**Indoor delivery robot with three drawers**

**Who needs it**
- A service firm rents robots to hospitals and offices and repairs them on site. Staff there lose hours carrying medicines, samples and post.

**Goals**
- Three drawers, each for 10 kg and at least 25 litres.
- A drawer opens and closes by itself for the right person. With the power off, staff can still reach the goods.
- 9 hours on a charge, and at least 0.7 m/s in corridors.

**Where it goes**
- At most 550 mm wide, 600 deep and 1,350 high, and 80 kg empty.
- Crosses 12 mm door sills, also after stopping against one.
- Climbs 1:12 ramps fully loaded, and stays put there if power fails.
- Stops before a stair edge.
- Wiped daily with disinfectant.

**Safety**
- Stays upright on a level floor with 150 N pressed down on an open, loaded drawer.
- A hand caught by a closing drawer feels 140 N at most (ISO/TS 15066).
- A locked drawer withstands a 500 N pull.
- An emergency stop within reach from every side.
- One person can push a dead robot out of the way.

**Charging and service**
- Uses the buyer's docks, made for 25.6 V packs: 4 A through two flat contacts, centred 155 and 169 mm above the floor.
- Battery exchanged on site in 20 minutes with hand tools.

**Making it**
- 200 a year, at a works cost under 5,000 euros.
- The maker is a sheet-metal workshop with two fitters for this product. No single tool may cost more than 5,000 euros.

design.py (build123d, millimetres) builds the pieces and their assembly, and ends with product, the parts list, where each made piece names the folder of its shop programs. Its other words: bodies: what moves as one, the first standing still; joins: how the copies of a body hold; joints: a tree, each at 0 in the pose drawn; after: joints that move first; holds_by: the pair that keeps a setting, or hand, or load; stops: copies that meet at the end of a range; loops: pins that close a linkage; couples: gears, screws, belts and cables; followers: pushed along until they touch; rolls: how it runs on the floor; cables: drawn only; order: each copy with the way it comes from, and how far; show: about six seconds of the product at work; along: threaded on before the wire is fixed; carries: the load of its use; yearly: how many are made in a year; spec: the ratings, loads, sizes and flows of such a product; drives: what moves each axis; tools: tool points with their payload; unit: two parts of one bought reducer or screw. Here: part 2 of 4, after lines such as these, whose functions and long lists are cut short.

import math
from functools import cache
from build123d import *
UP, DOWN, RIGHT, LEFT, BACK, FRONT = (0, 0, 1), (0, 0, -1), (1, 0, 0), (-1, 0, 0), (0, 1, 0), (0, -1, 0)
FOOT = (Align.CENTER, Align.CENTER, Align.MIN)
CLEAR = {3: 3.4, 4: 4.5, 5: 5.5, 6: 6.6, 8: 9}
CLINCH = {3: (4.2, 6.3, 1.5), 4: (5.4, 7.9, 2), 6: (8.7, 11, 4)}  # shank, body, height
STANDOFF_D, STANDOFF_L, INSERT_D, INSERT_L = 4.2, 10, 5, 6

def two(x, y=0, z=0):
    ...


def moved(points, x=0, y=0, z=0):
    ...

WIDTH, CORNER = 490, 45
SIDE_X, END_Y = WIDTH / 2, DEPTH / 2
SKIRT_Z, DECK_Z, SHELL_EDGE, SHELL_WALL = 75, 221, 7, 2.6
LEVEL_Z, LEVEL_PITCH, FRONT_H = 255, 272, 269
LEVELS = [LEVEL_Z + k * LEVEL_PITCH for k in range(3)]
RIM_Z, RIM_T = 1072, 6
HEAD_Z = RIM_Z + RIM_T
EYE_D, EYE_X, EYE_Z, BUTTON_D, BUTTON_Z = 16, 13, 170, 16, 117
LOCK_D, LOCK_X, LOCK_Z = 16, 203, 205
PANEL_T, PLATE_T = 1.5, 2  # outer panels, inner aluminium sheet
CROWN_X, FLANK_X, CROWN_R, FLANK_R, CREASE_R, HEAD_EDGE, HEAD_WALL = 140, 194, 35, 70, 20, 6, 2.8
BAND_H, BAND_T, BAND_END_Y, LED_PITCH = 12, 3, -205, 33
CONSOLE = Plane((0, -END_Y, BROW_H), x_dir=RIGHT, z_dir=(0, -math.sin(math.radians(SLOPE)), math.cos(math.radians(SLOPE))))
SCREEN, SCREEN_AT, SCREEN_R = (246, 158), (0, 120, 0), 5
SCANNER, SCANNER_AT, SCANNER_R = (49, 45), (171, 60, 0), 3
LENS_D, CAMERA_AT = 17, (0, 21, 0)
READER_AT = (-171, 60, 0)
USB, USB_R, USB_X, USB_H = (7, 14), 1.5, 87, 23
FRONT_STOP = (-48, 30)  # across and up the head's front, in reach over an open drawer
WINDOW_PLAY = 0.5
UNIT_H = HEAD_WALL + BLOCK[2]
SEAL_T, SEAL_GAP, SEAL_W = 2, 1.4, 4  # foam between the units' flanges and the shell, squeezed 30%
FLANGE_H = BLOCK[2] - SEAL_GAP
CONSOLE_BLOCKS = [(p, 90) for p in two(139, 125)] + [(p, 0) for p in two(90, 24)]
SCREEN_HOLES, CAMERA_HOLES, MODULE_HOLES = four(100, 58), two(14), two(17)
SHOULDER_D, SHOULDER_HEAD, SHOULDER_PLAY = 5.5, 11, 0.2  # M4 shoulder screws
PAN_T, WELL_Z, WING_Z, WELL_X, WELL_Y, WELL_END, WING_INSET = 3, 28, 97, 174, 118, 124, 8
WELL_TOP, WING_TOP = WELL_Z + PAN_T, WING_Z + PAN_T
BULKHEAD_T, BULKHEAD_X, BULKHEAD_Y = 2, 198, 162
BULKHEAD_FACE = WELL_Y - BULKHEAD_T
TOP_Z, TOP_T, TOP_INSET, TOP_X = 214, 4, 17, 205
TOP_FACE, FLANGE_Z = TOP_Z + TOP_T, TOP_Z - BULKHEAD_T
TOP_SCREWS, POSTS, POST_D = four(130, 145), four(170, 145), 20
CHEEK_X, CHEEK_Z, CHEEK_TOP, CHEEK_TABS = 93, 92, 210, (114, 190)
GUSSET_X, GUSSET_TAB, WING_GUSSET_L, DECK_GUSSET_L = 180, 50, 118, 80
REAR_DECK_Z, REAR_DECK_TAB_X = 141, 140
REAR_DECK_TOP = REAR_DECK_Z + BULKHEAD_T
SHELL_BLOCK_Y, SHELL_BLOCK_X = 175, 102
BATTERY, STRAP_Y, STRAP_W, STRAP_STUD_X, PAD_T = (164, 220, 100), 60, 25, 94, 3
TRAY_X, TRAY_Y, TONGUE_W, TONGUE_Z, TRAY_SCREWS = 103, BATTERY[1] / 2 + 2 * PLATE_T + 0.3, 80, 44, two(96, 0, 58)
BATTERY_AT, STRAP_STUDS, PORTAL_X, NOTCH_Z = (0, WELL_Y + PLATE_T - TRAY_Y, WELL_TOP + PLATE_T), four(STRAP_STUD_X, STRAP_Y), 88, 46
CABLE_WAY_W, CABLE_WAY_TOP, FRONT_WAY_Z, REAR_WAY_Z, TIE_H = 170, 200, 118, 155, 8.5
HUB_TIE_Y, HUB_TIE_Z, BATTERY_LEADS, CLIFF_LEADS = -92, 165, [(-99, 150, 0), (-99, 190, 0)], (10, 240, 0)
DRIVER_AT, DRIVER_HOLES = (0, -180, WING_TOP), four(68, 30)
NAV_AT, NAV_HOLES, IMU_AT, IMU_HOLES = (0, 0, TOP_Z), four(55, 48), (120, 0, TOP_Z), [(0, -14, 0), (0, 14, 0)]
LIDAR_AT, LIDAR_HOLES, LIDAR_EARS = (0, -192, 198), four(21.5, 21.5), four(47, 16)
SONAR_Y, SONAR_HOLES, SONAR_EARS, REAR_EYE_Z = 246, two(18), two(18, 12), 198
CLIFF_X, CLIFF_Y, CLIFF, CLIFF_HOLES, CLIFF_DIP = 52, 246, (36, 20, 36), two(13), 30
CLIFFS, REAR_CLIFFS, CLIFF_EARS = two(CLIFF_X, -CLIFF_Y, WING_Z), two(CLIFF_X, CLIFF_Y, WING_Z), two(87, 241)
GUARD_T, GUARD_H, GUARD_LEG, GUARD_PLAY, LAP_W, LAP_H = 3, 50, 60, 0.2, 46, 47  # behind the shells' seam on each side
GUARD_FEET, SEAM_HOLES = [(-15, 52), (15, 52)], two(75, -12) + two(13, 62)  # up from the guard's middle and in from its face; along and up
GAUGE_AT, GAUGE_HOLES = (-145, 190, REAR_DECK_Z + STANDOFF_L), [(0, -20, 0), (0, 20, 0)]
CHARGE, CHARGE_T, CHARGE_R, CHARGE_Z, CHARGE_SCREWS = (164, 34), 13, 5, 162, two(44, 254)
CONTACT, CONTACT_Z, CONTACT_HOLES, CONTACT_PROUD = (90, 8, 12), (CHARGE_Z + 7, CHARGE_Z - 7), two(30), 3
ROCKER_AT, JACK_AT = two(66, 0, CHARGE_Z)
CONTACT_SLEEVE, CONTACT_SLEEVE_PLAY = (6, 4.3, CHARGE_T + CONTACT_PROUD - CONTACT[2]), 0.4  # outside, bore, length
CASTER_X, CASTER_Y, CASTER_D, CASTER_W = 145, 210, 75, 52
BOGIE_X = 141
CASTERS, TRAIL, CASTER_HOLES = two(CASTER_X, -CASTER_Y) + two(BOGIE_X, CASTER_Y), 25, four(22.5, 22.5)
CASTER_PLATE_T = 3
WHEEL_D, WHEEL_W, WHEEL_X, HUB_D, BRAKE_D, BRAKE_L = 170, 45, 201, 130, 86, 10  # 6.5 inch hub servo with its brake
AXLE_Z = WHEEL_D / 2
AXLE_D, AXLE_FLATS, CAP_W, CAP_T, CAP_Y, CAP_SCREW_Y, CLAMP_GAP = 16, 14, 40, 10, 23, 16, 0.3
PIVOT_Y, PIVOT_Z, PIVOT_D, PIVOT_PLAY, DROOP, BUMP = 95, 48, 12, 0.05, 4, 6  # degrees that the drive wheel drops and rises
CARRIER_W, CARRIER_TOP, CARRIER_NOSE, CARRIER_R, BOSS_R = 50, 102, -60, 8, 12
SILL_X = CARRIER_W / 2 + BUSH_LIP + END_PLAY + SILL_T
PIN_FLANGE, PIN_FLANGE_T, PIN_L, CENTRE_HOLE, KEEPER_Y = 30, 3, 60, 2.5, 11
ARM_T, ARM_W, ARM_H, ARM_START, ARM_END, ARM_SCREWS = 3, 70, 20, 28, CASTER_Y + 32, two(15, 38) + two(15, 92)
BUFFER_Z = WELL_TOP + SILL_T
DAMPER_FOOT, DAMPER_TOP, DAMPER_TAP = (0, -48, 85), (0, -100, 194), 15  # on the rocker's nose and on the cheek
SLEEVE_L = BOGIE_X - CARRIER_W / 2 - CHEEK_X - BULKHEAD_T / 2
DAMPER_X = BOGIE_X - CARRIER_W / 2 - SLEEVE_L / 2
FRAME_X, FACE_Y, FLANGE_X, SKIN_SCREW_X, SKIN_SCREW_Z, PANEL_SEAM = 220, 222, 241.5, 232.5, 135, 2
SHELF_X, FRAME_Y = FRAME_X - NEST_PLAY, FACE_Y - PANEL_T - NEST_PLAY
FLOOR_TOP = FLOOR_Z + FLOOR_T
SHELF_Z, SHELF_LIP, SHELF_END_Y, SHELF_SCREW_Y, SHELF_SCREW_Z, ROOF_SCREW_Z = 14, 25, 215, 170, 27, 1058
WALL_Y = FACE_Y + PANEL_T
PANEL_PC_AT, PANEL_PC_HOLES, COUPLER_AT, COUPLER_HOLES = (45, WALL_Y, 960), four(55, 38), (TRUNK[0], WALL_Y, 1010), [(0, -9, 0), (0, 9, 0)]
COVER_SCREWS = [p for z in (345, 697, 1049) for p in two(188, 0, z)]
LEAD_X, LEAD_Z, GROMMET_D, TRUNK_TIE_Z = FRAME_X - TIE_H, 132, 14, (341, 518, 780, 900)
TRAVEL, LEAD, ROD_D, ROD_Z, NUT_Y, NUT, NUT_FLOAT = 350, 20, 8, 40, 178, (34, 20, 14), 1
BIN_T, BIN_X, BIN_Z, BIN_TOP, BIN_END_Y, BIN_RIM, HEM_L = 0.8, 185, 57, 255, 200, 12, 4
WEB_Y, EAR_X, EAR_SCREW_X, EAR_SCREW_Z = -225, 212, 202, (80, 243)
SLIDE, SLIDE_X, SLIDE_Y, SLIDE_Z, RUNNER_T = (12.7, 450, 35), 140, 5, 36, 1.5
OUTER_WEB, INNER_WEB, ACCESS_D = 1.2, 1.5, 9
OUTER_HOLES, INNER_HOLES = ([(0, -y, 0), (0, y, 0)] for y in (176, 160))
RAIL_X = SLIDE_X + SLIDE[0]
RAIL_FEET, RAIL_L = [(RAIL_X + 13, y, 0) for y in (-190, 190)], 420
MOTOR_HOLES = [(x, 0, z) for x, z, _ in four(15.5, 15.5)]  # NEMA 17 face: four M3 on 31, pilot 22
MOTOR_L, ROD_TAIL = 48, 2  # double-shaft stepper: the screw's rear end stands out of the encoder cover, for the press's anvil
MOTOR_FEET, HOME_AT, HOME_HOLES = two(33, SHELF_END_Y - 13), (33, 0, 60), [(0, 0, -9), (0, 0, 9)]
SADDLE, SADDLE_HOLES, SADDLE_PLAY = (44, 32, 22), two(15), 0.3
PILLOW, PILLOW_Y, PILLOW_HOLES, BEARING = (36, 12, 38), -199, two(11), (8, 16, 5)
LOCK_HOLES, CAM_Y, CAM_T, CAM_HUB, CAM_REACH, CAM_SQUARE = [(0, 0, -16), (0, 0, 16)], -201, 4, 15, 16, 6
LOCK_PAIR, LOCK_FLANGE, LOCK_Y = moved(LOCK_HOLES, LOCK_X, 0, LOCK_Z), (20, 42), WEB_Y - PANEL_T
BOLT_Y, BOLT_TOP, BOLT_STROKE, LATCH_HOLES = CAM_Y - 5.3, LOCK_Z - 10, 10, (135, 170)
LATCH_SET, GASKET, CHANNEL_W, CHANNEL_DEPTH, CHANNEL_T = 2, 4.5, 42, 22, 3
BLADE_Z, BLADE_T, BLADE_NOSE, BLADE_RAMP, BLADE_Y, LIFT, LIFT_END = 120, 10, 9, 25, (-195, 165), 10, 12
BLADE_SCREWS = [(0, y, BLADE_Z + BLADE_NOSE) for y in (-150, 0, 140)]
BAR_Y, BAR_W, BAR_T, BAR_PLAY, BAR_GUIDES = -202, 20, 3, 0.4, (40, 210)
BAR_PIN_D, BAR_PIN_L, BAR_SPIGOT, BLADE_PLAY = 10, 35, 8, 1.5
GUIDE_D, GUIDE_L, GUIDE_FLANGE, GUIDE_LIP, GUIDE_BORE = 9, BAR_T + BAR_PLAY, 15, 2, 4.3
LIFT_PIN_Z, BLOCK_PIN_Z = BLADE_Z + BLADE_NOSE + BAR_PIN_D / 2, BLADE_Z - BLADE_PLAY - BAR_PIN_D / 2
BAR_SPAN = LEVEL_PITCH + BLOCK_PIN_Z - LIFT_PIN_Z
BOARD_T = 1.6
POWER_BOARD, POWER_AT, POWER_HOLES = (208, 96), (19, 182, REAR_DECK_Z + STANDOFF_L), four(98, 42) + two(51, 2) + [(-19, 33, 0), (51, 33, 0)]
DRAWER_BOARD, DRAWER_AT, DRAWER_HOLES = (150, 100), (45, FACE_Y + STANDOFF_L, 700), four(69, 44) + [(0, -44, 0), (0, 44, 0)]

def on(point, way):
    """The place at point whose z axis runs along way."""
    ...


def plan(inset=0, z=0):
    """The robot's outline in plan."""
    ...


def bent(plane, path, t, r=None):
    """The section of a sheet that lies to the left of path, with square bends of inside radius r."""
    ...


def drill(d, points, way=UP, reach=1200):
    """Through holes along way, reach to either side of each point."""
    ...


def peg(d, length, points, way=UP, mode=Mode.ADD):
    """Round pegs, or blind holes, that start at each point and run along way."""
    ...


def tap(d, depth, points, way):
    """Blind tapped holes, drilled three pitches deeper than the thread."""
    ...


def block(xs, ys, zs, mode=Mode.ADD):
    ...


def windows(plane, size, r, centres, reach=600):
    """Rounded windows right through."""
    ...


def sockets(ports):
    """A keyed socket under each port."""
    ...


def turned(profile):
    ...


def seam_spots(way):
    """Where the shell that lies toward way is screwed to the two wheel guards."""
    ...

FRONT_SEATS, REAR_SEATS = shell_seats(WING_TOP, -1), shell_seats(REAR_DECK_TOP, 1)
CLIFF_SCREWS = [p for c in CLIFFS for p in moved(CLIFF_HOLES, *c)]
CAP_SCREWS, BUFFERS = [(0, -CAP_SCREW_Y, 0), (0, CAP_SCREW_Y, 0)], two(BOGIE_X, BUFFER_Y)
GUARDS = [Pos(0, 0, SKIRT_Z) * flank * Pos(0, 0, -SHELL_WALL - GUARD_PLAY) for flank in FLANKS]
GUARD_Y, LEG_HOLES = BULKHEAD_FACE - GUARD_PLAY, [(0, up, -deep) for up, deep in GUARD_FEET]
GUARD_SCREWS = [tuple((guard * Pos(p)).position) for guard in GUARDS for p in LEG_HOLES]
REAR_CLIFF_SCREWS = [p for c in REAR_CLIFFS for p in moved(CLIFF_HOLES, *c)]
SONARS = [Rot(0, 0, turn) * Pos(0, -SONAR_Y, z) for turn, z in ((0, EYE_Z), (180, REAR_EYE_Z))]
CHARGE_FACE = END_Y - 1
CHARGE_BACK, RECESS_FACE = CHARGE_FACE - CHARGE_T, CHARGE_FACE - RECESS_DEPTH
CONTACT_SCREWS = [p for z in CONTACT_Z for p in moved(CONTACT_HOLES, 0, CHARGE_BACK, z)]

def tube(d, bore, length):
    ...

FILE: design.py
@cache
def make_interlock_bar():  # its lower pin stands out of a notch, and the bar below pushes on it
    low, top = 0.5 - BAR_SPIGOT / 2, LEVEL_PITCH - BAR_SPIGOT / 2 - BAR_PLAY
    with BuildPart() as bar:
        with BuildSketch():
            with Locations((0, (low + top) / 2)):
                RectangleRounded(BAR_W, top - low, 2)
            with Locations((0, -BAR_SPIGOT / 2)):
                SlotCenterToCenter(BAR_SPIGOT, BAR_SPIGOT + 0.2, rotation=90, mode=Mode.SUBTRACT)
            with Locations(*[(0, z - LIFT_END / 2) for z in BAR_GUIDES]):
                SlotCenterToCenter(LIFT_END + 2, GUIDE_D + 0.5, rotation=90, mode=Mode.SUBTRACT)
        extrude(amount=BAR_T)
        drill(BAR_SPIGOT + 0.2, [(0, BAR_SPAN, 0)])
    return bar.part


@cache
def make_interlock_pin():
    r, spigot = BAR_PIN_D / 2, BAR_SPIGOT / 2
    with BuildPart() as pin:
        revolve(turned([(0, -BAR_PIN_L), (r - 0.5, -BAR_PIN_L), (r, 0.5 - BAR_PIN_L), (r, 0), (spigot, 0), (spigot, BAR_T - 0.5), (spigot - 0.5, BAR_T), (0, BAR_T)]))
    return pin.part


@cache
def make_bar_bush():  # its screw clamps it on 40 mm2 of the frame, at 47 MPa, and the bar slides free under its flange
    r, bore = GUIDE_D / 2, GUIDE_BORE / 2
    with BuildPart() as bush:
        revolve(turned([(bore, -GUIDE_L), (r, -GUIDE_L), (r, 0), (GUIDE_FLANGE / 2, 0), (GUIDE_FLANGE / 2, GUIDE_LIP), (bore, GUIDE_LIP)]))
    return bush.part


def facing_back(point):
    return Location(Plane(point, x_dir=LEFT, z_dir=BACK))


def on_rear_wall(at, holes):
    return [tuple((facing_back(at) * Pos(p)).position) for p in holes]


@cache
def make_rear_wall():
    with BuildPart() as wall:
        with BuildSketch(Plane.XZ.offset(-WALL_Y)):
            with Locations((0, (LEVEL_Z + RIM_Z - 3) / 2)):
                RectangleRounded(2 * FLANGE_X, RIM_Z - 3 - LEVEL_Z, 5)
        extrude(amount=PANEL_T)
        windows(Plane.XZ, (330, 58), 8, [(0, z + 43) for z in LEVELS])  # motors and slides reach into the duct
        windows(Plane.XZ, (300, 140), 20, [(0, LEVEL_Z + 170)])
        drill(CLEAR[4], [p for z in LEVELS for p in two(SKIN_SCREW_X, 0, z + SKIN_SCREW_Z)], BACK)
        drill(CLINCH[4][0], COVER_SCREWS, BACK)
        drill(STANDOFF_D, on_rear_wall(DRAWER_AT, DRAWER_HOLES), BACK)
        drill(CLEAR[3], on_rear_wall(PANEL_PC_AT, PANEL_PC_HOLES) + on_rear_wall(COUPLER_AT, COUPLER_HOLES), BACK)
        drill(GROMMET_D, [(LEAD_X, 0, z + LEAD_Z) for z in LEVELS], BACK)
    return wall.part


# ---------------------------------------------------------------- drawer

@cache
def make_shelf():
    under = SHELF_Z - PLATE_T
    with BuildPart() as shelf:
        extrude(bent(Plane.XZ, [(-SHELF_X, SHELF_SCREW_Z + 9), (-SHELF_X, under), (SHELF_X, under), (SHELF_X, SHELF_SCREW_Z + 9)], PLATE_T), amount=SHELF_END_Y - 6, both=True)
        extrude(bent(Plane.YZ, [(0, SHELF_Z), (-FACE_Y, SHELF_Z), (-FACE_Y, SHELF_Z - SHELF_LIP)], PLATE_T), amount=FRAME_X - 6, both=True)
        extrude(bent(Plane.YZ, [(SHELF_END_Y, 2), (SHELF_END_Y, SHELF_Z), (0, SHELF_Z)], PLATE_T), amount=FRAME_X - 12, both=True)  # passes between the shelf pins
        drill(CLINCH[4][0], [(0, side * SHELF_SCREW_Y, SHELF_SCREW_Z) for side in (-1, 1)], RIGHT)
        drill(CLEAR[4], [p for x, y, _ in RAIL_FEET for p in two(x, y)] + MOTOR_FEET + moved(PILLOW_HOLES, y=PILLOW_Y))
    return shelf.part


@cache
def make_slide_rail():
    with BuildPart() as rail:
        extrude(bent(Plane.XZ, [(RAIL_X, SLIDE_Z + 14), (RAIL_X, SHELF_Z), (RAIL_X + 23, SHELF_Z)], PLATE_T), amount=RAIL_L / 2, both=True)
        drill(CLINCH[4][0], moved(OUTER_HOLES, z=SLIDE_Z), RIGHT)
        drill(ACCESS_D, moved(INNER_HOLES, z=SLIDE_Z), RIGHT)  # the inner member's screws go in through here
        drill(CLINCH[4][0], RAIL_FEET)
    return rail.part


@cache
def make_runner():
    with BuildPart() as runner:
        extrude(bent(Plane.XZ, [(SLIDE_X, SLIDE_Z - 11), (SLIDE_X, BIN_Z), (SLIDE_X - 20, BIN_Z)], RUNNER_T), amount=BIN_END_Y - 5, both=True)
        drill(CLINCH[4][0], moved(INNER_HOLES, z=SLIDE_Z), RIGHT)
    return runner.part


EAR_SCREWS = [p for z in EAR_SCREW_Z for p in two(EAR_SCREW_X, 0, z)]
BIN_R = 1
RIM_FLAT = BIN_RIM - BIN_R - BIN_T


def hem(plane, edge, way):
    """The section of an open hem that folds a rim's edge down and back under it; way is the side that the rim points to."""
    middle = BIN_TOP - BIN_T - BIN_R
    with BuildSketch(plane) as fold:
        with Locations((edge, middle)):
            Circle(BIN_R + BIN_T)
            Circle(BIN_R, mode=Mode.SUBTRACT)
        with Locations((edge - way * HEM_L / 2, middle)):
            Rectangle(HEM_L, 2 * HEM_L, mode=Mode.SUBTRACT)
        with Locations((edge - way * HEM_L / 2, middle - BIN_R - BIN_T / 2)):
            Rectangle(HEM_L, BIN_T)
    return fold.sketch


@cache
def make_bin():
    start, rim, top = WEB_Y + 3, BIN_X + RIM_FLAT, BIN_TOP - BIN_T  # rims turn outward and are hemmed, so that a hand meets no cut edge
    with BuildPart() as tub:
        extrude(bent(Plane.XZ.offset(-start), [(-rim, top), (-BIN_X, top), (-BIN_X, BIN_Z), (BIN_X, BIN_Z), (BIN_X, top), (rim, top)], BIN_T, BIN_R), amount=BIN_END_Y - start, dir=BACK)
        for way in (-1, 1):
            extrude(hem(Plane.XZ.offset(-start), way * rim, way), amount=BIN_END_Y - start, dir=BACK)
        extrude(bent(Plane.YZ, [(WEB_Y, BIN_Z + 15), (WEB_Y, BIN_Z), (start + 10, BIN_Z)], BIN_T, BIN_R), amount=BIN_X - 4, both=True)  # closes and stiffens the floor's front
        wall = BIN_X - BIN_T
        for low, high in ((BIN_Z + 5, LOCK_Z - 27), (LOCK_Z + 27, BIN_TOP - 4)):  # ears, with a gap for the lock
            extrude(bent(Plane.XY.offset(low), [(wall, start + 10), (wall, WEB_Y), (EAR_X, WEB_Y)], BIN_T, BIN_R), amount=high - low, dir=UP)
            extrude(bent(Plane.XY.offset(low), [(-EAR_X, WEB_Y), (-wall, WEB_Y), (-wall, start + 10)], BIN_T, BIN_R), amount=high - low, dir=UP)
        drill(CLEAR[4], EAR_SCREWS, BACK)
        drill(CLEAR[4], moved(SADDLE_HOLES, y=NUT_Y), UP, BIN_Z + 5)
        drill(CLEAR[4], moved(BLADE_SCREWS, -BIN_X), RIGHT, 5)
    return tub.part


@cache
def make_interlock_blade():
    (nose, tail), top = BLADE_Y, BLADE_Z + BLADE_NOSE + LIFT
    with BuildPart() as blade:
        with BuildSketch(Plane.YZ):
            Polygon((nose, BLADE_Z), (tail, BLADE_Z), (tail, top), (nose + BLADE_RAMP, top), (nose, top - LIFT), align=None)
        extrude(amount=BLADE_T)
        drill(4, BLADE_SCREWS, RIGHT)
    return blade.part


@cache
def make_bin_end():
    x, low, high, lip = BIN_X - BIN_T, BIN_Z + BIN_T, BIN_TOP - BIN_T, BIN_END_Y - 14
    with BuildPart() as end:
        extrude(bent(Plane.XY.offset(low + 3), [(x, lip), (x, BIN_END_Y), (-x, BIN_END_Y), (-x, lip)], BIN_T, BIN_R), amount=high - low - 6, dir=UP)
        extrude(bent(Plane.YZ, [(lip, low), (BIN_END_Y, low), (BIN_END_Y, high), (BIN_END_Y + RIM_FLAT, high)], BIN_T, BIN_R), amount=x - 3, both=True)
        extrude(hem(Plane.YZ, BIN_END_Y + RIM_FLAT, 1), amount=x - 3, both=True)
    return end.part


@cache
def make_front_pan():
    nose = -END_Y + PANEL_T
    with BuildPart() as pan:
        extrude(bent(Plane.YZ, [(nose, 0), (WEB_Y, 0), (WEB_Y, FRONT_H), (nose, FRONT_H)], PANEL_T), amount=SIDE_X - PANEL_T - 0.5, both=True)
        extrude(plan(PANEL_T), amount=FRONT_H, mode=Mode.INTERSECT)
        drill(CLINCH[4][0], EAR_SCREWS, BACK)
        windows(Plane.XZ, [v + 1.5 for v in LOCK_FLANGE], 5, [(LOCK_X, LOCK_Z)])  # the lock sits on the channel
    return pan.part


@cache
def make_lock_channel():  # leads the latch's 500 N into the front's top and bottom
    left, right, tip = LOCK_X - CHANNEL_W / 2, LOCK_X + CHANNEL_W / 2, LOCK_Y - CHANNEL_DEPTH
    with BuildPart() as channel:
        extrude(bent(Plane.XY.offset(4), [(right, tip), (right, LOCK_Y), (left, LOCK_Y), (left, tip)], CHANNEL_T), amount=FRONT_H - 8, dir=UP)
        drill(9, [p for p in EAR_SCREWS if p[0] > 0], BACK)  # clears the front's nuts
        drill(CLINCH[3][0], LOCK_PAIR, BACK)
        drill(LOCK_D + 0.5, [(LOCK_X, 0, LOCK_Z)], BACK)
    return channel.part


@cache
def make_motor_bracket():
    with BuildPart() as bracket:
        extrude(bent(Plane.YZ, [(SHELF_END_Y - 23, SHELF_Z), (SHELF_END_Y, SHELF_Z), (SHELF_END_Y, HOME_AT[2] + 16)], PLATE_T), amount=45, both=True)
        windows(Plane.XZ.offset(-SHELF_END_Y), (22.3, 80), 11.1, [(0, ROD_Z + 40 - 11.15)], 3)  # the motor's pilot drops in
        drill(CLEAR[3], moved(MOTOR_HOLES, z=ROD_Z) + moved(HOME_HOLES, *HOME_AT), BACK)
        drill(CLINCH[4][0], MOTOR_FEET)
    return bracket.part


FORK_DEPTH = ROD_Z + NUT[2] / 2 + NUT_FLOAT - (BIN_Z - SADDLE[2])
ROD_SLOT, ROD_SLOT_DEPTH = ROD_D + 4, FORK_DEPTH - 2


@cache
def make_nut_saddle():
    with BuildPart() as saddle:
        with BuildSketch():
            RectangleRounded(*SADDLE[:2], 3)
        extrude(amount=SADDLE[2])
        reach = (NUT[1] + SADDLE_PLAY) / 2
        block((-30, 30), (-reach, reach), (0, FORK_DEPTH), Mode.SUBTRACT)  # takes the nut's thrust and torque, and lets it float across
        block((-ROD_SLOT / 2, ROD_SLOT / 2), (-30, 30), (0, ROD_SLOT_DEPTH), Mode.SUBTRACT)
        drill(4, SADDLE_HOLES)
    return saddle.part


PILLOW_BORE, PILLOW_SEAT = 13, BEARING[1] - 0.01  # M7 seat for a 688 bearing


@cache
def make_bearing_block():
    axis = ROD_Z - SHELF_Z
    with BuildPart() as pillow:
        Box(*PILLOW, align=FOOT)
        drill(PILLOW_BORE, [(0, 0, axis)], BACK)
        peg(PILLOW_SEAT, BEARING[2] + 0.5, [(0, PILLOW[1] / 2, axis)], FRONT, Mode.SUBTRACT)
        chamfer([e for e in pillow.edges().filter_by(GeomType.CIRCLE) if abs(e.radius - PILLOW_SEAT / 2) < 0.01 and e.center().Y > 5], 0.5)
        tap(4, 9, PILLOW_HOLES, UP)
    return pillow.part


@cache
def make_key_cam():
    with BuildPart() as cam:
        with BuildSketch():
            with Locations((0, (CAM_HUB / 2 - CAM_REACH) / 2)):
                RectangleRounded(CAM_HUB, CAM_HUB / 2 + CAM_REACH, 6)
            Rectangle(CAM_SQUARE + 0.3, CAM_SQUARE + 0.3, mode=Mode.SUBTRACT)
        extrude(amount=CAM_T)
    return cam.part


CONSOLE_UNIT_HOLES = moved(SCREEN_HOLES, *SCREEN_AT) + moved(CAMERA_HOLES, *CAMERA_AT) + moved(MODULE_HOLES, *SCANNER_AT) + moved(MODULE_HOLES, *READER_AT)


@cache
def make_console_plate():
    with BuildPart() as plate:
        with BuildSketch() as outline:
            half = [(198, 12), (198, 92), (148, 92), (148, 188)]
            Polygon(*half, *[(-x, y) for x, y in reversed(half)], align=None)
            fillet(outline.vertices(), 6)
        extrude(amount=-PLATE_T)
        windows(Plane.XY, (160, 80), 10, [SCREEN_AT[:2]])
        windows(Plane.XY, (36, 48), 6, [(FRONT_STOP[0], 12)])  # notch for the front stop button and its nut
        drill(14, [CAMERA_AT, SCANNER_AT, READER_AT])
        drill(CLEAR[3], CONSOLE_UNIT_HOLES)
        drill(CLEAR[4], [p for p, _ in CONSOLE_BLOCKS])
    return plate.part


@cache
def make_console_gasket():  # closed-cell EPDM; it hugs screen, scanner and camera, so that nothing spilt runs past them
    with BuildPart() as gasket:
        with BuildSketch():
            with Locations(((SCREEN[0] + SCANNER_AT[0] * 2 - SCANNER[0]) / 4, SCANNER_AT[1]), (0, CAMERA_AT[1] + LENS_D / 2 + SEAL_W)):
                Rectangle(SCANNER_AT[0] - (SCREEN[0] + SCANNER[0]) / 2, 3 * SEAL_W)  # ties the three frames together
            for grown, mode in ((SEAL_W + WINDOW_PLAY, Mode.ADD), (0, Mode.SUBTRACT)):
                for size, at, r in ((SCREEN, SCREEN_AT, SCREEN_R), (SCANNER, SCANNER_AT, SCANNER_R)):
                    with Locations(at):
                        RectangleRounded(size[0] + 2 * grown, size[1] + 2 * grown, r + grown, mode=mode)
                with Locations(CAMERA_AT):
                    Circle(LENS_D / 2 + grown, mode=mode)
        extrude(amount=SEAL_T)
    return gasket.part


def bare_board(size, holes):
    with BuildPart() as board:
        with BuildSketch():
            RectangleRounded(*size, 3)
        extrude(amount=BOARD_T)
        drill(3.2, holes)
    return board.part


@cache
def make_power_board():
    return bare_board(POWER_BOARD, POWER_HOLES)


@cache
def make_drawer_board():
    return bare_board(DRAWER_BOARD, DRAWER_HOLES)


# ---------------------------------------------------------------- bought units

AXLE_END = BOGIE_X - CAP_W / 2 - WHEEL_X


@cache
def make_hub_stator():
    shoulder = BOGIE_X + CARRIER_W / 2 - WHEEL_X
    with BuildPart() as stator:
        peg(AXLE_D, shoulder - AXLE_END, [(AXLE_END, 0, 0)], RIGHT)
        block((AXLE_END, shoulder), (-9, 9), (-AXLE_FLATS / 2, AXLE_FLATS / 2), Mode.INTERSECT)
        peg(20, 19 - shoulder, [(shoulder, 0, 0)], RIGHT)
        peg(BRAKE_D, BRAKE_L + 1, [(19, 0, 0)], RIGHT)  # spring-applied brake, under the outer cover
        peg(100, 4, [(-2, 0, 0)], RIGHT)
        add(Rot(0, 90, 0) * Pos(0, 0, -13) * tube(HUB_D - 17, 76, 26))  # wound stack
        peg(9, 30, [(AXLE_END, 0, 0)], RIGHT, Mode.SUBTRACT)  # motor cable and brake lead leave through the axle
    return stator.part


@cache
def make_hub_rotor():
    r, w = HUB_D / 2, WHEEL_W / 2
    with BuildPart() as rotor:
        with BuildSketch():
            cover, room = w + BRAKE_L, BRAKE_D / 2 + 1
            Polygon((-w, 10.05), (-w, 24), (2 - w, 28), (2 - w, r - 12), (-w, r - 10), (-w, r), (w, r), (w, r - 12), (cover, room + 3), (cover, 0),
                    (cover - 2, 0), (cover - 2, room), (18.9, room), (18.9, 10.05), (9, 10.05), (9, 22), (17, 24), (17, r - 8), (-17, r - 8), (-17, 24), (-9, 22), (-9, 10.05), align=None)
        revolve(axis=Axis.X)
        for side in (-1, 1):
            drill(5, [(side * w, (r - 5) * math.cos(a), (r - 5) * math.sin(a)) for a in (k * math.pi / 3 for k in range(6))], RIGHT, 2)
    return rotor.part


def tyre(d, bore, width, edge):
    with BuildPart() as ring:
        Cylinder(d / 2, width, rotation=(0, 90, 0))
        fillet(ring.edges().filter_by(GeomType.CIRCLE), edge)
        drill(bore, [(0, 0, 0)], RIGHT)
    return ring.part


@cache
def make_hub_tyre():
    with BuildPart() as tread:
        add(tyre(WHEEL_D, HUB_D, WHEEL_W, 8))
        for x in (-8, 6):
            add(Pos(x, 0, 0) * Rot(0, 90, 0) * tube(WHEEL_D + 2, WHEEL_D - 5, 2), mode=Mode.SUBTRACT)
    return tread.part


CASTER_TREAD, CASTER_RIM = 14, 60


@cache
def make_caster_plate():
    with BuildPart() as plate:
        with BuildSketch(Plane.XY.offset(WING_Z)):
            RectangleRounded(58, 58, 6)
        extrude(amount=-CASTER_PLATE_T)
        peg(34, 11, [(0, 0, WING_Z)], DOWN)
        peg(11, 34, [(0, 0, WING_Z - 7)], DOWN)
        peg(14, 3, [(0, 0, WING_Z - 41)], DOWN)
        drill(6.5, CASTER_HOLES)
    return plate.part


@cache
def make_caster_body():
    axle, neck = (0, -TRAIL, CASTER_D / 2), WING_Z - 11.05
    with BuildPart() as body:
        with BuildSketch(Plane.YZ):
            with Locations(axle[1:]):
                Circle(CASTER_D / 2 - 4)
            Polygon((-TRAIL - 16, 66), (-TRAIL, 20), (0, 30), (0, neck), (-10, neck), align=None)
        extrude(amount=CASTER_W / 2 - CASTER_TREAD - 1, both=True)
        peg(22, neck - 30, [(0, 0, 30)])
        peg(30, 9, [(0, 0, neck)], DOWN)
        peg(11.1, 31, [(0, 0, neck)], DOWN, Mode.SUBTRACT)
        peg(14.2, 3.2, [(0, 0, WING_Z - 40.95)], DOWN, Mode.SUBTRACT)
        drill(8.1, [axle], RIGHT)
    return body.part


@cache
def make_caster_wheel():
    inner = CASTER_W / 2 - CASTER_TREAD
    with BuildPart() as pair:
        Cylinder(4, CASTER_W, rotation=(0, 90, 0))
        for way in (LEFT, RIGHT):
            peg(CASTER_RIM, CASTER_TREAD, [(way[0] * inner, 0, 0)], way)
            peg(16, 0.9, [(way[0] * (inner - 0.9), 0, 0)], way)
            peg(CASTER_RIM - 10, 1.5, [(way[0] * (CASTER_W / 2 - 1.5), 0, 0)], way, Mode.SUBTRACT)
            peg(20, 1.5, [(way[0] * (CASTER_W / 2 - 1.5), 0, 0)], way)
    return pair.part


@cache
def make_caster_tyre():
    return tyre(CASTER_D, CASTER_RIM, CASTER_TREAD, 4)


SLIDE_END, SLIDE_STOP = SLIDE[1] / 2, 8


@cache
def make_slide_outer():
    back, h, ys = SLIDE[0], SLIDE[2] / 2, (-SLIDE_END, SLIDE_END)
    with BuildPart() as channel:
        block((3.2, back), ys, (-h, h))
        block((4.4, back - OUTER_WEB), (-SLIDE_END, SLIDE_END - 2), (OUTER_WEB - h, h - OUTER_WEB), Mode.SUBTRACT)
        block((3.2, 5), (-SLIDE_END, SLIDE_END - 2), (-11.2, 11.2), Mode.SUBTRACT)
        for side in (-1, 1):
            block((8.2, back), (-SLIDE_END, SLIDE_STOP - SLIDE_END), (5 * side, 9 * side))
        drill(CLEAR[4], moved(OUTER_HOLES, y=-SLIDE_Y), RIGHT)
        drill(ACCESS_D, moved(INNER_HOLES, y=-SLIDE_Y), RIGHT)
    return channel.part


@cache
def make_slide_inner():
    ys, stop = (-SLIDE_END, SLIDE_END - 2), SLIDE_STOP - SLIDE_END + TRAVEL
    with BuildPart() as member:
        block((0, INNER_WEB), ys, (-11, 11))
        for side in (-1, 1):
            block((0, 11.45), ys, (9.8 * side, 11 * side))
            block((4.45, 11.45), ys, (11 * side, (SLIDE[2] / 2 - 1.25) * side))  # ball row
            block((0, 10.7), (stop, stop + 8), (5 * side, 9 * side))
        drill(CLEAR[4], moved(INNER_HOLES, y=-SLIDE_Y), RIGHT)
        drill(ACCESS_D, moved(OUTER_HOLES, y=-SLIDE_Y), RIGHT)
    return member.part


ROD_L = SHELF_END_Y - PILLOW_Y + 2
PORTS = {
    "Drawer motor": {"lead": ((0, 40, 25), UP)},
    "Home switch": {"lead": ((13, -5, 0), RIGHT)},
    "Latch case": {"lead": ((LEAD_X, BOLT_Y + 16, LEAD_Z), BACK)},
    "Battery": {pole: ((x, BATTERY[1] / 2 + 4, 80), BACK) for pole, x in (("plus", -70), ("minus", -45))},
    "Battery gauge": {"in": ((14, 0, 9), UP), "out": ((-14, 0, 9), UP), "bus": ((0, -11, 6), UP)},
    "Motor driver": {"left": ((-60, 30, 35), UP), "right": ((60, 30, 35), UP), "supply": ((60, -20, 35), UP), "stop": ((60, 5, 35), UP), "bus": ((34, 0, 35), UP)},
    "Navigation computer": {**{n: ((x, -64, -28), FRONT) for n, x in (("drive", 34), ("lidar", -34), ("front sonar", -50), ("left cliff", -17), ("right cliff", 17))},
                            **{n: ((x, 64, -28), BACK) for n, x in (("network", -56), ("supply", -40), ("gauge", -22), ("rear sonar", 0), ("rear left cliff", 14), ("rear right cliff", 28), ("reset", 46))},
                            "imu": ((69, 38, -28), RIGHT)},
    "Inertial sensor": {"bus": ((0, 0, -14), DOWN)},
    "Lidar": {"bus": ((0, 0, -4), DOWN)},
    "Sonar": {"bus": ((0, 4, 0), BACK)},
    "Cliff sensor": {"bus": ((0, 0, 4), UP)},
    "Stop coupler": {"head": ((0, 22, 7), BACK), "front": ((10, 22, 7), BACK), "base": ((0, -22, 7), FRONT)},
    "Display computer": {**{n: ((54 - 12 * k, 49, 12), BACK) for k, n in enumerate(("left speaker", "left antenna", "light", "reader", "screen", "camera", "usb", "scanner", "right antenna", "right speaker"))},
                         **{n: ((69, y, 12), RIGHT) for n, y in (("network", 10), ("supply", -8), ("bus", -26))}},
    "Screen": {"lead": ((-10, 20, -4), DOWN)}, "Camera": {"lead": ((0, 0, -4), DOWN)}, "Scanner": {"lead": ((0, 0, -4), DOWN)}, "Card reader": {"lead": ((0, 0, -4), DOWN)},
    "USB socket": {"lead": ((0, 0, -24), DOWN)}, "Stop button": {"lead": ((0, 0, -40), DOWN)}, "Release button": {"lead": ((0, 0, -26), DOWN)}, "Speaker": {"lead": ((0, 0, -20), DOWN)},
}

@cache
def make_drawer_motor():
    with BuildPart() as motor:
        block((-21.15, 21.15), (0, MOTOR_L), (-21.15, 21.15))
        chamfer(motor.edges().filter_by(Axis.Y), 4)
        peg(22, 2, [(0, 0, 0)], FRONT)
        drill(ROD_D + 0.1, [(0, 0, 0)], BACK)
        peg(24.6, 30.2, [(0, 7.9, 0)], BACK, Mode.SUBTRACT)
        peg(3, 5, MOTOR_HOLES, BACK, Mode.SUBTRACT)
        sockets(PORTS["Drawer motor"])
    return motor.part


@cache
def make_lead_screw():  # one with the stepper's rotor; its steep thread is left plain
    with BuildPart() as screw:
        peg(ROD_D, ROD_L + MOTOR_L + ROD_TAIL, [(0, -ROD_L, 0)], BACK)
        chamfer(screw.edges().filter_by(GeomType.CIRCLE), 0.5)
        peg(24, 30, [(0, 8, 0)], BACK)
    return screw.part


@cache
def make_lead_nut():
    with BuildPart() as nut:
        Box(*NUT)
        drill(ROD_D + 0.1, [(0, 0, 0)], BACK)
    return nut.part


@cache
def make_home_switch():
    with BuildPart() as switch:
        block((-9, 9), (-10, 0), (-15, 15))
        peg(3, 6, HOME_HOLES, FRONT, Mode.SUBTRACT)
        sockets(PORTS["Home switch"])
    return switch.part


LATCH_TAPS, PLUNGER_Z = [(FRAME_X, BOLT_Y, z) for z in LATCH_HOLES], 150


@cache
def make_latch_case():  # its return spring and state switch lie inside
    with BuildPart() as case:
        block((190, FRAME_X), (BOLT_Y - 11.5, BOLT_Y + 12), (125, BOLT_TOP - BOLT_STROKE - 1))
        block((LOCK_X - 5.05, LOCK_X + 5.05), (BOLT_Y - 5.05, BOLT_Y + 5.05), (PLUNGER_Z, BOLT_TOP), Mode.SUBTRACT)
        peg(16.2, BOLT_STROKE + 4, [(LOCK_X, BOLT_Y, PLUNGER_Z + 4)], DOWN, Mode.SUBTRACT)
        peg(4, 7, LATCH_TAPS, LEFT, Mode.SUBTRACT)
        sockets(PORTS["Latch case"])
    return case.part


@cache
def make_latch_bolt():  # the closing cam rides down its bevel
    with BuildPart() as bolt:
        block((LOCK_X - 5, LOCK_X + 5), (BOLT_Y - 5, BOLT_Y + 5), (PLUNGER_Z, BOLT_TOP))
        chamfer(bolt.edges().filter_by(Axis.X).group_by(Axis.Z)[-1].sort_by(Axis.Y)[0], 9)
        peg(16, 4, [(LOCK_X, BOLT_Y, PLUNGER_Z)])
    return bolt.part


LOCK_PLACE = Location(Plane((LOCK_X, LOCK_Y, LOCK_Z), x_dir=RIGHT, z_dir=FRONT))
NOSE, TAIL = END_Y + LOCK_Y + 0.5, CAM_Y - LOCK_Y


def quadrant(r, low, high, start, sweep):
    with BuildPart() as sector:
        with BuildSketch(Plane.XZ.rotated((0, 0, start))):
            with Locations((0, low)):
                Rectangle(r, high - low, align=Align.MIN)
        revolve(revolution_arc=sweep)
    return sector.part


@cache
def make_lock_body():
    with BuildPart() as body:
        with BuildSketch():
            RectangleRounded(*LOCK_FLANGE, 5)  # flange behind the front
        extrude(amount=-2.5)
        peg(LOCK_D, NOSE + TAIL - 0.1, [(0, 0, NOSE)], DOWN)
        chamfer(body.edges().group_by(Axis.Z)[-1], 0.5)
        drill(11.1, [(0, 0, 0)])
        add(quadrant(7, -20.05, -15.95, 0, 120), mode=Mode.SUBTRACT)  # ends the key's quarter turn
        drill(CLEAR[3], [(0, z, 0) for _, _, z in LOCK_HOLES])
    return body.part


@cache
def make_lock_plug():
    with BuildPart() as plug:
        peg(11, NOSE + TAIL, [(0, 0, NOSE)], DOWN)
        add(quadrant(6.8, -20, -16, 90, 30))
        block((-CAM_SQUARE / 2, CAM_SQUARE / 2), (-CAM_SQUARE / 2, CAM_SQUARE / 2), (-TAIL, 0.2 - TAIL - CAM_T))
        peg(4, 9, [(0, 0, 0.2 - TAIL - CAM_T)], UP, Mode.SUBTRACT)
        block((-0.8, 0.8), (-3.5, 3.5), (NOSE - 18, NOSE), Mode.SUBTRACT)  # keyway
    return plug.part


@cache
def make_gasket():  # against dust and rattle, no seal; squeezed 33% by the motor and 27% on the latch, with about 10 N
    with BuildPart() as gasket:
        block((-FRAME_X - 8, FRAME_X + 8), (WEB_Y, WEB_Y + GASKET), (4, FRONT_H - 3))
        block((-FRAME_X - 3, FRAME_X + 3), (WEB_Y, WEB_Y + GASKET), (9, FRONT_H - 8), Mode.SUBTRACT)
    return gasket.part


def case(size, z, ports, d=0, holes=(), way=UP, ribs=0):
    """A boxed unit that stands on z, with its sockets, tapped holes and cooling ribs."""
    with BuildPart() as unit:
        with BuildSketch(Plane.XY.offset(z)):
            RectangleRounded(*size[:2], 3)
        extrude(amount=size[2])
        if ribs:
            with Locations((0, 0, z + size[2] * (way == UP))):
                with GridLocations(6, 0, ribs, 1):
                    Box(3, size[1] - 16, 8, mode=Mode.SUBTRACT)
        sockets(ports)
        if d:
            peg(d, 2 * d, holes, way, Mode.SUBTRACT)
    return unit.part


@cache
def make_battery():
    return case(BATTERY, 0, PORTS["Battery"])


@cache
def make_battery_pad():
    with BuildPart() as pad:
        Box(BATTERY[0] - 20, STRAP_W, PAD_T, align=FOOT)
    return pad.part


@cache
def make_motor_driver():
    return case((150, 97, 31), 0, PORTS["Motor driver"], 4, DRIVER_HOLES, UP, 9)


@cache
def make_navigation_computer():
    return case((130, 120, 40), -40, PORTS["Navigation computer"], 4, NAV_HOLES, DOWN, 17)


@cache
def make_display_computer():
    return case((130, 90, 22), 0, PORTS["Display computer"], 3, PANEL_PC_HOLES, UP, 17)


@cache
def make_inertial_sensor():
    return case((24, 38, 10), -10, PORTS["Inertial sensor"], 3, IMU_HOLES, DOWN)


@cache
def make_battery_gauge():
    with BuildPart() as gauge:
        with BuildSketch():
            RectangleRounded(42, 32, 2)
            SlotCenterToCenter(40, 8, rotation=90)
        extrude(amount=BOARD_T)
        block((-19, 19), (-5, 5), (BOARD_T, 5))  # shunt
        sockets(PORTS["Battery gauge"])
        drill(3.2, GAUGE_HOLES)
    return gauge.part


@cache
def make_lidar():  # scans at 232 above the floor
    with BuildPart() as lidar:
        add(case((56, 56, 19), 0, PORTS["Lidar"], 3, LIDAR_HOLES))
        peg(44, 23, [(0, 0, 19)])
        fillet(lidar.edges().group_by(Axis.Z)[-1], 3)
    return lidar.part


@cache
def make_sonar():
    with BuildPart() as sonar:
        block((-24, 24), (-12, 0), (-11, 11))
        peg(EYE_D, 10, two(EYE_X, -12), FRONT)
        peg(EYE_D - 3, 0.6, two(EYE_X, -22), BACK, Mode.SUBTRACT)
        peg(3, 6, SONAR_HOLES, FRONT, Mode.SUBTRACT)
        sockets(PORTS["Sonar"])
    return sonar.part


@cache
def make_cliff_sensor():  # looks out and down from under the skirt; its zones lie on the floor from 50 to 370 before it
    wide, deep, high = CLIFF
    eye = Plane((0, -deep / 2, 13 - high), x_dir=RIGHT, z_dir=(0, -math.cos(math.radians(CLIFF_DIP)), -math.sin(math.radians(CLIFF_DIP))))
    with BuildPart() as sensor:
        add(case(CLIFF, -high, PORTS["Cliff sensor"], 3, CLIFF_HOLES, DOWN))
        split(bisect_by=eye, keep=Keep.BOTTOM)
        with BuildSketch(eye):
            with Locations((0, -8)):
                RectangleRounded(16, 8, 2)
        extrude(amount=-0.5, mode=Mode.SUBTRACT)
    return sensor.part


@cache
def make_stop_coupler():
    return case((32, 36, 14), 0, PORTS["Stop coupler"], 3, COUPLER_HOLES)


def flanged(size):
    return [v + 2 * (SEAL_W + WINDOW_PLAY) for v in size]


@cache
def make_screen():
    with BuildPart() as screen:
        add(case((*flanged(SCREEN), FLANGE_H), 0, PORTS["Screen"], 3, SCREEN_HOLES))  # flange behind the shell
        with BuildSketch(Plane.XY.offset(UNIT_H)):
            RectangleRounded(*SCREEN, SCREEN_R)
        extrude(amount=FLANGE_H - UNIT_H)
        block((-108.5, 108.5), (-68, 68), (UNIT_H - 0.3, UNIT_H), Mode.SUBTRACT)  # active area
    return screen.part


@cache
def make_camera():
    with BuildPart() as camera:
        add(case((36, *flanged([LENS_D]), FLANGE_H), 0, PORTS["Camera"], 3, CAMERA_HOLES))
        peg(LENS_D, UNIT_H, [(0, 0, 0)])
        peg(7, 0.6, [(0, 0, UNIT_H)], DOWN, Mode.SUBTRACT)
    return camera.part


@cache
def make_scanner():
    with BuildPart() as scanner:
        add(case((*flanged(SCANNER), FLANGE_H), 0, PORTS["Scanner"], 3, MODULE_HOLES))
        with BuildSketch(Plane.XY.offset(FLANGE_H)):
            RectangleRounded(*SCANNER, SCANNER_R)
        extrude(amount=UNIT_H + 1 - FLANGE_H)
        block((-20, 20), (-18, 18), (UNIT_H + 0.5, UNIT_H + 1), Mode.SUBTRACT)
    return scanner.part


@cache
def make_card_reader():
    return case((*SCANNER, 9), 0, PORTS["Card reader"], 3, MODULE_HOLES)


@cache
def make_usb_socket():  # USB type A, for a 12 x 4.5 plug
    with BuildPart() as usb:
        block((-8, 8), (-10, 10), (-20, 0))
        with BuildSketch():
            RectangleRounded(USB[0] - 0.5, USB[1] - 0.5, USB_R)
        extrude(amount=HEAD_WALL)
        block((-2.55, 2.55), (-6.25, 6.25), (-6, HEAD_WALL), Mode.SUBTRACT)
        block((-2.2, -0.4), (-5.5, 5.5), (-6, HEAD_WALL - 0.5))
        sockets(PORTS["USB socket"])
    return usb.part


@cache
def make_stop_button():
    with BuildPart() as button:
        revolve(turned([(0, -36), (10, -36), (10, -14), (11, -14), (11, 0), (15, 0), (15, 6), (9, 6), (9, 12), (17, 14), (20, 18), (19, 22), (12, 25), (0, 26)]))
        sockets(PORTS["Stop button"])
    return button.part


@cache
def make_release_button():
    with BuildPart() as button:
        revolve(turned([(0, -22), (7, -22), (7, -12), (BUTTON_D / 2, -12), (BUTTON_D / 2, 0), (9.5, 0), (9, 1.5), (6.5, 1.5), (6.5, 1), (6, 1), (6, 2), (0, 2.5)]))
        sockets(PORTS["Release button"])
    return button.part


@cache
def make_speaker():
    with BuildPart() as speaker:
        revolve(turned([(0, -16), (11, -16), (11, -9), (20, -4), (20, 0), (16, 0), (6, -4), (0, -3)]))
        sockets(PORTS["Speaker"])
    return speaker.part


@cache
def make_antenna():
    with BuildPart() as antenna:
        block((-40, 40), (-10, 10), (-1, 0))
        peg(4, 3, [(0, 0, -1)], DOWN)
    return antenna.part


STRIP_INSET = 8


@cache
def make_led_strip():
    x, y = SIDE_X - STRIP_INSET, END_Y - STRIP_INSET
    with BuildPart() as strip:
        extrude(bent(Plane.XY, [(-x, BAND_END_Y), (-x, -y), (x, -y), (x, BAND_END_Y)], 4, CORNER - STRIP_INSET - 4), amount=10, dir=UP)
        with Locations((0, -y, 6)):
            with GridLocations(LED_PITCH, 0, 13, 1):
                Box(5, 3, 5)
    return strip.part


@cache
def make_rocker_switch():
    with BuildPart() as switch:
        block((-9.5, 9.5), (-6.35, 6.35), (-11, 0))
        block((-10.5, 10.5), (-7.5, 7.5), (0, 2))
        block((-3.9, 3.9), (-2.4, 2.4), (-17.1, -11))
        with BuildSketch(Plane.XZ):
            Polygon((-8.3, 2), (8.3, 2), (8.3, 5.1), (-8.3, 3), align=None)
        extrude(amount=5, both=True)
    return switch.part


@cache
def make_charging_jack():
    with BuildPart() as jack:
        revolve(turned([(0, -13), (3.25, -13), (3.25, -8), (4, -8), (4, 0), (5, 0), (5, 2), (2.8, 2), (2.8, -7), (1, -7), (1, 1), (0, 1)]))
    return jack.part


@cache
def make_contact_sleeve():  # its screw clamps the lead's lug through it on to the charging strip, metal on metal
    return tube(*CONTACT_SLEEVE)


@cache
def make_grommet(t):
    r = GROMMET_D / 2
    with BuildPart() as grommet:
        revolve(turned([(4, -1.5), (r + 1, -1.5), (r + 1, 0), (r, 0), (r, t), (r + 2, t), (r + 2, t + 1.5), (4, t + 1.5)]))
    return grommet.part


@cache
def make_cable_tie(bundle):  # a tie on its mount
    r = bundle / 2
    with BuildPart() as tie:
        Box(19, 19, 1, align=FOOT)
        block((-r - 1.2, r + 1.2), (-2.4, 2.4), (0, TIE_H + r + 1.2))
        block((-r, r), (-3, 3), (TIE_H - r, TIE_H + r), Mode.SUBTRACT)
    return tie.part


@cache
def make_edge_strip():
    with BuildPart() as strip:
        block((-50, 50), (-2.5, 2.5), (-4.5, 1.5))
        block((-50, 50), (-BULKHEAD_T / 2, BULKHEAD_T / 2), (-4.5, 0), Mode.SUBTRACT)
    return strip.part


# ---------------------------------------------------------------- standard parts

def hexagon(across_flats, z):
    with BuildSketch(Plane.XY.offset(z)) as outline:
        RegularPolygon(across_flats / 2, 6, major_radius=False)
    return outline.sketch


@cache
def make_button_screw(d, length):
    head, high, key = {3: (5.7, 1.65, 2), 4: (7.6, 2.2, 2.5), 5: (9.5, 2.75, 3), 6: (10.5, 3.3, 4)}[d]
    with BuildPart() as screw:
        with BuildSketch(Plane.XZ):
            with BuildLine():
                Polyline((0.7 * key, high), (0, high), (0, -length), (d / 2, -length), (d / 2, 0), (head / 2, 0), (head / 2, 0.15 * high))
                RadiusArc((head / 2, 0.15 * high), (0.7 * key, high), -0.7 * head)
            make_face()
        revolve()
        extrude(hexagon(key, high), amount=-0.6 * high, mode=Mode.SUBTRACT)
    return screw.part


@cache
def make_cap_screw(d, length):
    head, key = {4: (7, 3), 6: (10, 5), 8: (13, 6)}[d]
    with BuildPart() as screw:
        peg(head, d, [(0, 0, 0)])
        peg(d, length, [(0, 0, 0)], DOWN)
        extrude(hexagon(key, d), amount=-0.55 * d, mode=Mode.SUBTRACT)
    return screw.part


@cache
def make_nut(d, across_flats, high):
    with BuildPart() as nut:
        extrude(hexagon(across_flats, 0), amount=high)
        drill(d, [(0, 0, 0)])
    return nut.part


@cache
def make_lock_nut(d):  # ISO 10511
    across_flats, hexagon_h, high = {4: (7, 3.2, 5), 6: (10, 5.2, 7)}[d]
    with BuildPart() as nut:
        extrude(hexagon(across_flats, 0), amount=hexagon_h)
        peg(0.94 * across_flats, high, [(0, 0, 0)])
        drill(d, [(0, 0, 0)])
    return nut.part


@cache
def make_shoulder_screw(t):
    """An M4 screw whose shoulder is a little longer than the sheet t that slides under its head."""
    under = t + SHOULDER_PLAY
    with BuildPart() as screw:
        revolve(turned([(0, -6), (2, -6), (2, 0), (SHOULDER_D / 2, 0), (SHOULDER_D / 2, under), (SHOULDER_HEAD / 2, under), (SHOULDER_HEAD / 2, under + 2.4), (0, under + 2.4)]))
        extrude(hexagon(2.5, under + 2.4), amount=-2, mode=Mode.SUBTRACT)
    return screw.part


@cache
def make_stud():
    with BuildPart() as stud:
        Cylinder(2, 10, align=FOOT)
    return stud.part


@cache
def make_clinch_nut(d):
    shank, body, high = CLINCH[d]
    with BuildPart() as nut:
        revolve(turned([(d / 2, -0.9), (shank / 2, -0.9), (shank / 2, 0), (body / 2, 0), (body / 2, high), (d / 2, high)]))
    return nut.part


@cache
def make_standoff():
    return tube(STANDOFF_D, 3, STANDOFF_L)


@cache
def make_insert():
    with BuildPart() as insert:
        revolve(turned([(2, -INSERT_L), (INSERT_D / 2, -INSERT_L), (INSERT_D / 2, 0), (2, 0)]))
    return insert.part


@cache
def make_washer():
    return tube(9, 4.3, 0.8)


@cache
def make_bearing_ring(d, bore):
    return tube(d, bore, BEARING[2])


SPACER_L = END_Y - PANEL_T - WALL_Y


@cache
def make_cover_spacer():
    with BuildPart() as spacer:
        extrude(hexagon(7, 0), amount=SPACER_L)
        peg(4, 6, [(0, 0, 0)], DOWN)
        peg(4, 10, [(0, 0, SPACER_L)], DOWN, Mode.SUBTRACT)
    return spacer.part


# ---------------------------------------------------------------- places

def spots(points, way, z=0, within=Pos()):
    return [within * on(p, way) for p in moved(points, z=z)]


def each(frames, places=(Pos(),)):
    return [frame * place for frame in frames for place in places]


ABOUT = Rot(0, 0, 180)
SIDES = [ABOUT, Pos()]
STOREYS, SWIVELS = [Pos(0, 0, z) for z in LEVELS], [Pos(c) for c in CASTERS]
BOGIES, HUBS = [Pos(p) for p in two(BOGIE_X)], each(SIDES, [Pos(WHEEL_X, 0, AXLE_Z)])
PINS = [Location(Plane((s * (BOGIE_X - SILL_X), PIVOT_Y, PIVOT_Z), x_dir=FRONT, z_dir=(-s, 0, 0))) for s in (-1, 1)]
DAMPER_WAY = (Vector(DAMPER_TOP) - Vector(DAMPER_FOOT)).normalized()
TOP_EYES, FOOT_EYES = ([Location(Plane(p, x_dir=RIGHT, z_dir=DAMPER_WAY)) for p in two(DAMPER_X, *eye[1:])] for eye in (DAMPER_TOP, DAMPER_FOOT))
TOP_SLEEVES, FOOT_SLEEVES = ([on(p, (out * math.copysign(1, p[0]), 0, 0)) for p in two(DAMPER_X, *eye[1:])] for eye, out in ((DAMPER_TOP, 1), (DAMPER_FOOT, -1)))
BARS = [Location(Plane((-FRAME_X - PLATE_T, BAR_Y, z + LIFT_PIN_Z), x_dir=FRONT, z_dir=LEFT)) for z in LEVELS[:2]]
BAR_NUTS = [(-FRAME_X, BAR_Y, z + LIFT_PIN_Z + guide) for z in LEVELS[:2] for guide in BAR_GUIDES]
PACK, DRAWER_BOARD_PLACE, PANEL_PC, COUPLER = Pos(BATTERY_AT), facing_back(DRAWER_AT), facing_back(PANEL_PC_AT), facing_back(COUPLER_AT)
CASTER_AXLES = each(SWIVELS, [Pos(0, -TRAIL, CASTER_D / 2)])
SLIDES = [Pos(-SLIDE_X, SLIDE_Y, SLIDE_Z) * Rot(0, 180, 0), Pos(SLIDE_X, SLIDE_Y, SLIDE_Z)]
MOTOR, HOME = Pos(0, SHELF_END_Y, ROD_Z), Pos(HOME_AT[0], SHELF_END_Y - PLATE_T, HOME_AT[2])
HEAD, SKIRT = Pos(0, 0, HEAD_Z), Pos(0, 0, SKIRT_Z)
UNDER = HEAD * CONSOLE.location * Pos(0, 0, -UNIT_H)
SHELL_BLOCKS = [Pos(p) * Rot(0, 0, 90 * (abs(p[1]) == SHELL_BLOCK_Y)) for p in FRONT_SEATS + REAR_SEATS]
HEAD_BLOCKS = [UNDER * Pos(p) * Rot(0, 0, turn) for p, turn in CONSOLE_BLOCKS]
SIDE_PAIR = [(0, -SHELF_SCREW_Y, 0), (0, SHELF_SCREW_Y, 0)]
SKIN_LINE = [(SKIN_SCREW_X, 0, z + SKIN_SCREW_Z) for z in LEVELS]
SKIN_LINES = [p for x, y, z in SKIN_LINE for p in two(x, y, z)]
FLIP = Rot(180, 0, 0)

PLACES = {
    "Chassis pan": [Pos()], "Bogie sill": BOGIES, "Front bulkhead": [ABOUT], "Rear bulkhead": [Pos()], "Cheek": [Pos(p) for p in two(CHEEK_X)],
    "Wing gusset": [Pos(p) * ABOUT for x in (CHEEK_X, GUSSET_X) for p in two(x, -WELL_Y, WING_TOP)],
    "Rear deck": [Pos()], "Deck gusset": [Pos(p) for p in two(GUSSET_X, WELL_Y, REAR_DECK_TOP)], "Top plate": [Pos(0, 0, TOP_Z)],
    "Bulkhead nut": spots(TOP_SCREWS, DOWN, FLANGE_Z), "Top plate screw": spots(TOP_SCREWS, UP, TOP_FACE),
    "Caster plate": SWIVELS, "Caster body": SWIVELS, "Caster wheel": CASTER_AXLES,
    "Caster tyre": each(CASTER_AXLES, [Pos(p) for p in two((CASTER_W - CASTER_TREAD) / 2)]), "Caster screw": each(SWIVELS, spots(CASTER_HOLES, UP, WING_TOP)),
    "Caster nut": each(SWIVELS, spots(CASTER_HOLES, DOWN, WING_Z - CASTER_PLATE_T)),
    "Hub stator": HUBS, "Hub rotor": HUBS, "Hub tyre": HUBS, "Wheel carrier": BOGIES,
    "Axle cap": each(BOGIES, [Pos(0, 0, AXLE_Z - AXLE_FLATS / 2 - CAP_T)]), "Axle screw": each(BOGIES, spots(CAP_SCREWS, DOWN, AXLE_Z - AXLE_FLATS / 2 - CAP_T)),
    "Pivot bush": each(BOGIES, [on((s * CARRIER_W / 2, PIVOT_Y, PIVOT_Z), (s, 0, 0)) for s in (-1, 1)]),
    "Pivot pin": PINS, "Keeper screw": each(PINS, [Pos(KEEPER_Y, 0, PIN_FLANGE_T)]),
    "Caster arm": BOGIES, "Arm screw": each(BOGIES, spots(ARM_SCREWS, UP, WING_Z + ARM_T)),
    "Droop buffer": spots(BUFFERS, UP, BUFFER_Z), "Buffer screw": spots(BUFFERS, DOWN, WELL_Z),
    "Damper body": TOP_EYES, "Damper rod": FOOT_EYES, "Damper top sleeve": TOP_SLEEVES, "Damper foot sleeve": FOOT_SLEEVES,
    "Damper top screw": each(TOP_SLEEVES, [Pos(0, 0, SLEEVE_L / 2)]), "Damper foot screw": each(FOOT_SLEEVES, [Pos(0, 0, SLEEVE_L / 2)]),
    "Damper nut": each(TOP_SLEEVES, spots([(0, 0, -SLEEVE_L / 2 - BULKHEAD_T)], DOWN)),
    "Wheel guard": GUARDS, "Guard nut": each(GUARDS, spots(moved(LEG_HOLES, GUARD_T - GUARD_Y), RIGHT) + spots(moved(LEG_HOLES, GUARD_Y - GUARD_T), LEFT)),
    "Guard screw": spots(moved(GUARD_SCREWS, y=-WELL_Y), FRONT) + spots(moved(GUARD_SCREWS, y=WELL_Y), BACK),
    "Seam nut": each(GUARDS, spots(SEAM_HOLES, DOWN, -GUARD_T)), "Seam screw": each([SKIRT], seam_spots(FRONT) + seam_spots(BACK)),
    "Battery tray": [PACK], "Battery": [PACK], "Battery strap": [PACK * Pos(0, y, 0) for y in (-STRAP_Y, STRAP_Y)],
    "Battery pad": [PACK * Pos(0, y, BATTERY[2]) for y in (-STRAP_Y, STRAP_Y)],
    "Strap stud": spots(STRAP_STUDS, UP, -PLATE_T, PACK), "Strap nut": spots(STRAP_STUDS, UP, PLATE_T, PACK),
    "Tray nut": spots(moved(TRAY_SCREWS, y=BULKHEAD_FACE), FRONT), "Tray screw": spots(moved(TRAY_SCREWS, y=WELL_Y + PLATE_T), BACK),
    "Edge strip": [Pos(0, end * (WELL_Y - BULKHEAD_T / 2), z) for end, z in ((-1, FRONT_WAY_Z), (1, REAR_WAY_Z))],
    "Hub tie": [Location(Plane((s * (CHEEK_X - BULKHEAD_T / 2), HUB_TIE_Y, HUB_TIE_Z), x_dir=UP, z_dir=(-s, 0, 0))) for s in (-1, 1)],
    "Deck grommet": spots(BATTERY_LEADS + [CLIFF_LEADS], UP, REAR_DECK_Z),
    "Motor driver": [Pos(DRIVER_AT)], "Driver screw": spots(DRIVER_HOLES, DOWN, -PAN_T, Pos(DRIVER_AT)),
    "Cliff sensor": [Pos(p) for p in CLIFFS] + [Pos(p) * ABOUT for p in REAR_CLIFFS], "Cliff screw": spots(CLIFF_SCREWS, UP, PAN_T), "Rear cliff screw": spots(REAR_CLIFF_SCREWS, UP, PLATE_T),
    "Cliff bracket": [Pos()], "Cliff bracket nut": spots(CLIFF_EARS, UP, REAR_DECK_TOP), "Cliff bracket screw": spots(CLIFF_EARS, DOWN, REAR_DECK_Z - PLATE_T),
    "Power board": [Pos(POWER_AT)], "Power standoff": spots(POWER_HOLES, UP, -STANDOFF_L, Pos(POWER_AT)), "Power board screw": spots(POWER_HOLES, UP, BOARD_T, Pos(POWER_AT)),
    "Battery gauge": [Pos(GAUGE_AT)], "Gauge standoff": spots(GAUGE_HOLES, UP, -STANDOFF_L, Pos(GAUGE_AT)), "Gauge screw": spots(GAUGE_HOLES, UP, BOARD_T, Pos(GAUGE_AT)),
    "Charging insert": [Pos()], "Charging contact": [facing_back((0, CHARGE_FACE + CONTACT_PROUD - CONTACT[2], z)) for z in CONTACT_Z],
    "Contact sleeve": spots(CONTACT_SCREWS, BACK), "Contact screw": spots(CONTACT_SCREWS, FRONT),
    "Main switch": [facing_back(moved([ROCKER_AT], y=RECESS_FACE)[0])], "Charging jack": spots(moved([JACK_AT], y=RECESS_FACE), BACK),
    "Jack nut": spots(moved([JACK_AT], y=RECESS_FACE - 2), FRONT),
    "Charge foot insert": spots(CHARGE_SCREWS, DOWN, REAR_DECK_TOP), "Charge foot screw": spots(CHARGE_SCREWS, DOWN, REAR_DECK_Z),
    "Navigation computer": [Pos(NAV_AT)], "Navigation screw": spots(NAV_HOLES, UP, TOP_FACE),
    "Inertial sensor": [Pos(IMU_AT)], "Inertial screw": spots(IMU_HOLES, UP, TOP_T, Pos(IMU_AT)),
    "Lidar": [Pos(LIDAR_AT)], "Lidar bracket": [Pos(LIDAR_AT)], "Lidar screw": spots(LIDAR_HOLES, DOWN, -PLATE_T, Pos(LIDAR_AT)),
    "Sonar": SONARS, "Sonar bracket": SONARS[:1], "Rear sonar bracket": SONARS[1:], "Sonar screw": each(SONARS, spots(moved(SONAR_HOLES, y=PLATE_T), BACK)),
    "Bracket screw": spots(moved(LIDAR_EARS, *LIDAR_AT[:2]) + moved(SONAR_EARS, y=-SONAR_Y), DOWN, TOP_Z - PLATE_T) + spots(moved(SONAR_EARS, y=-SONAR_Y), DOWN, TOP_Z - PLATE_T, ABOUT),
    "Cabinet post": spots(POSTS, UP, TOP_FACE), "Post foot screw": spots(POSTS, DOWN, TOP_Z), "Post top screw": spots(POSTS, UP, FLOOR_TOP),
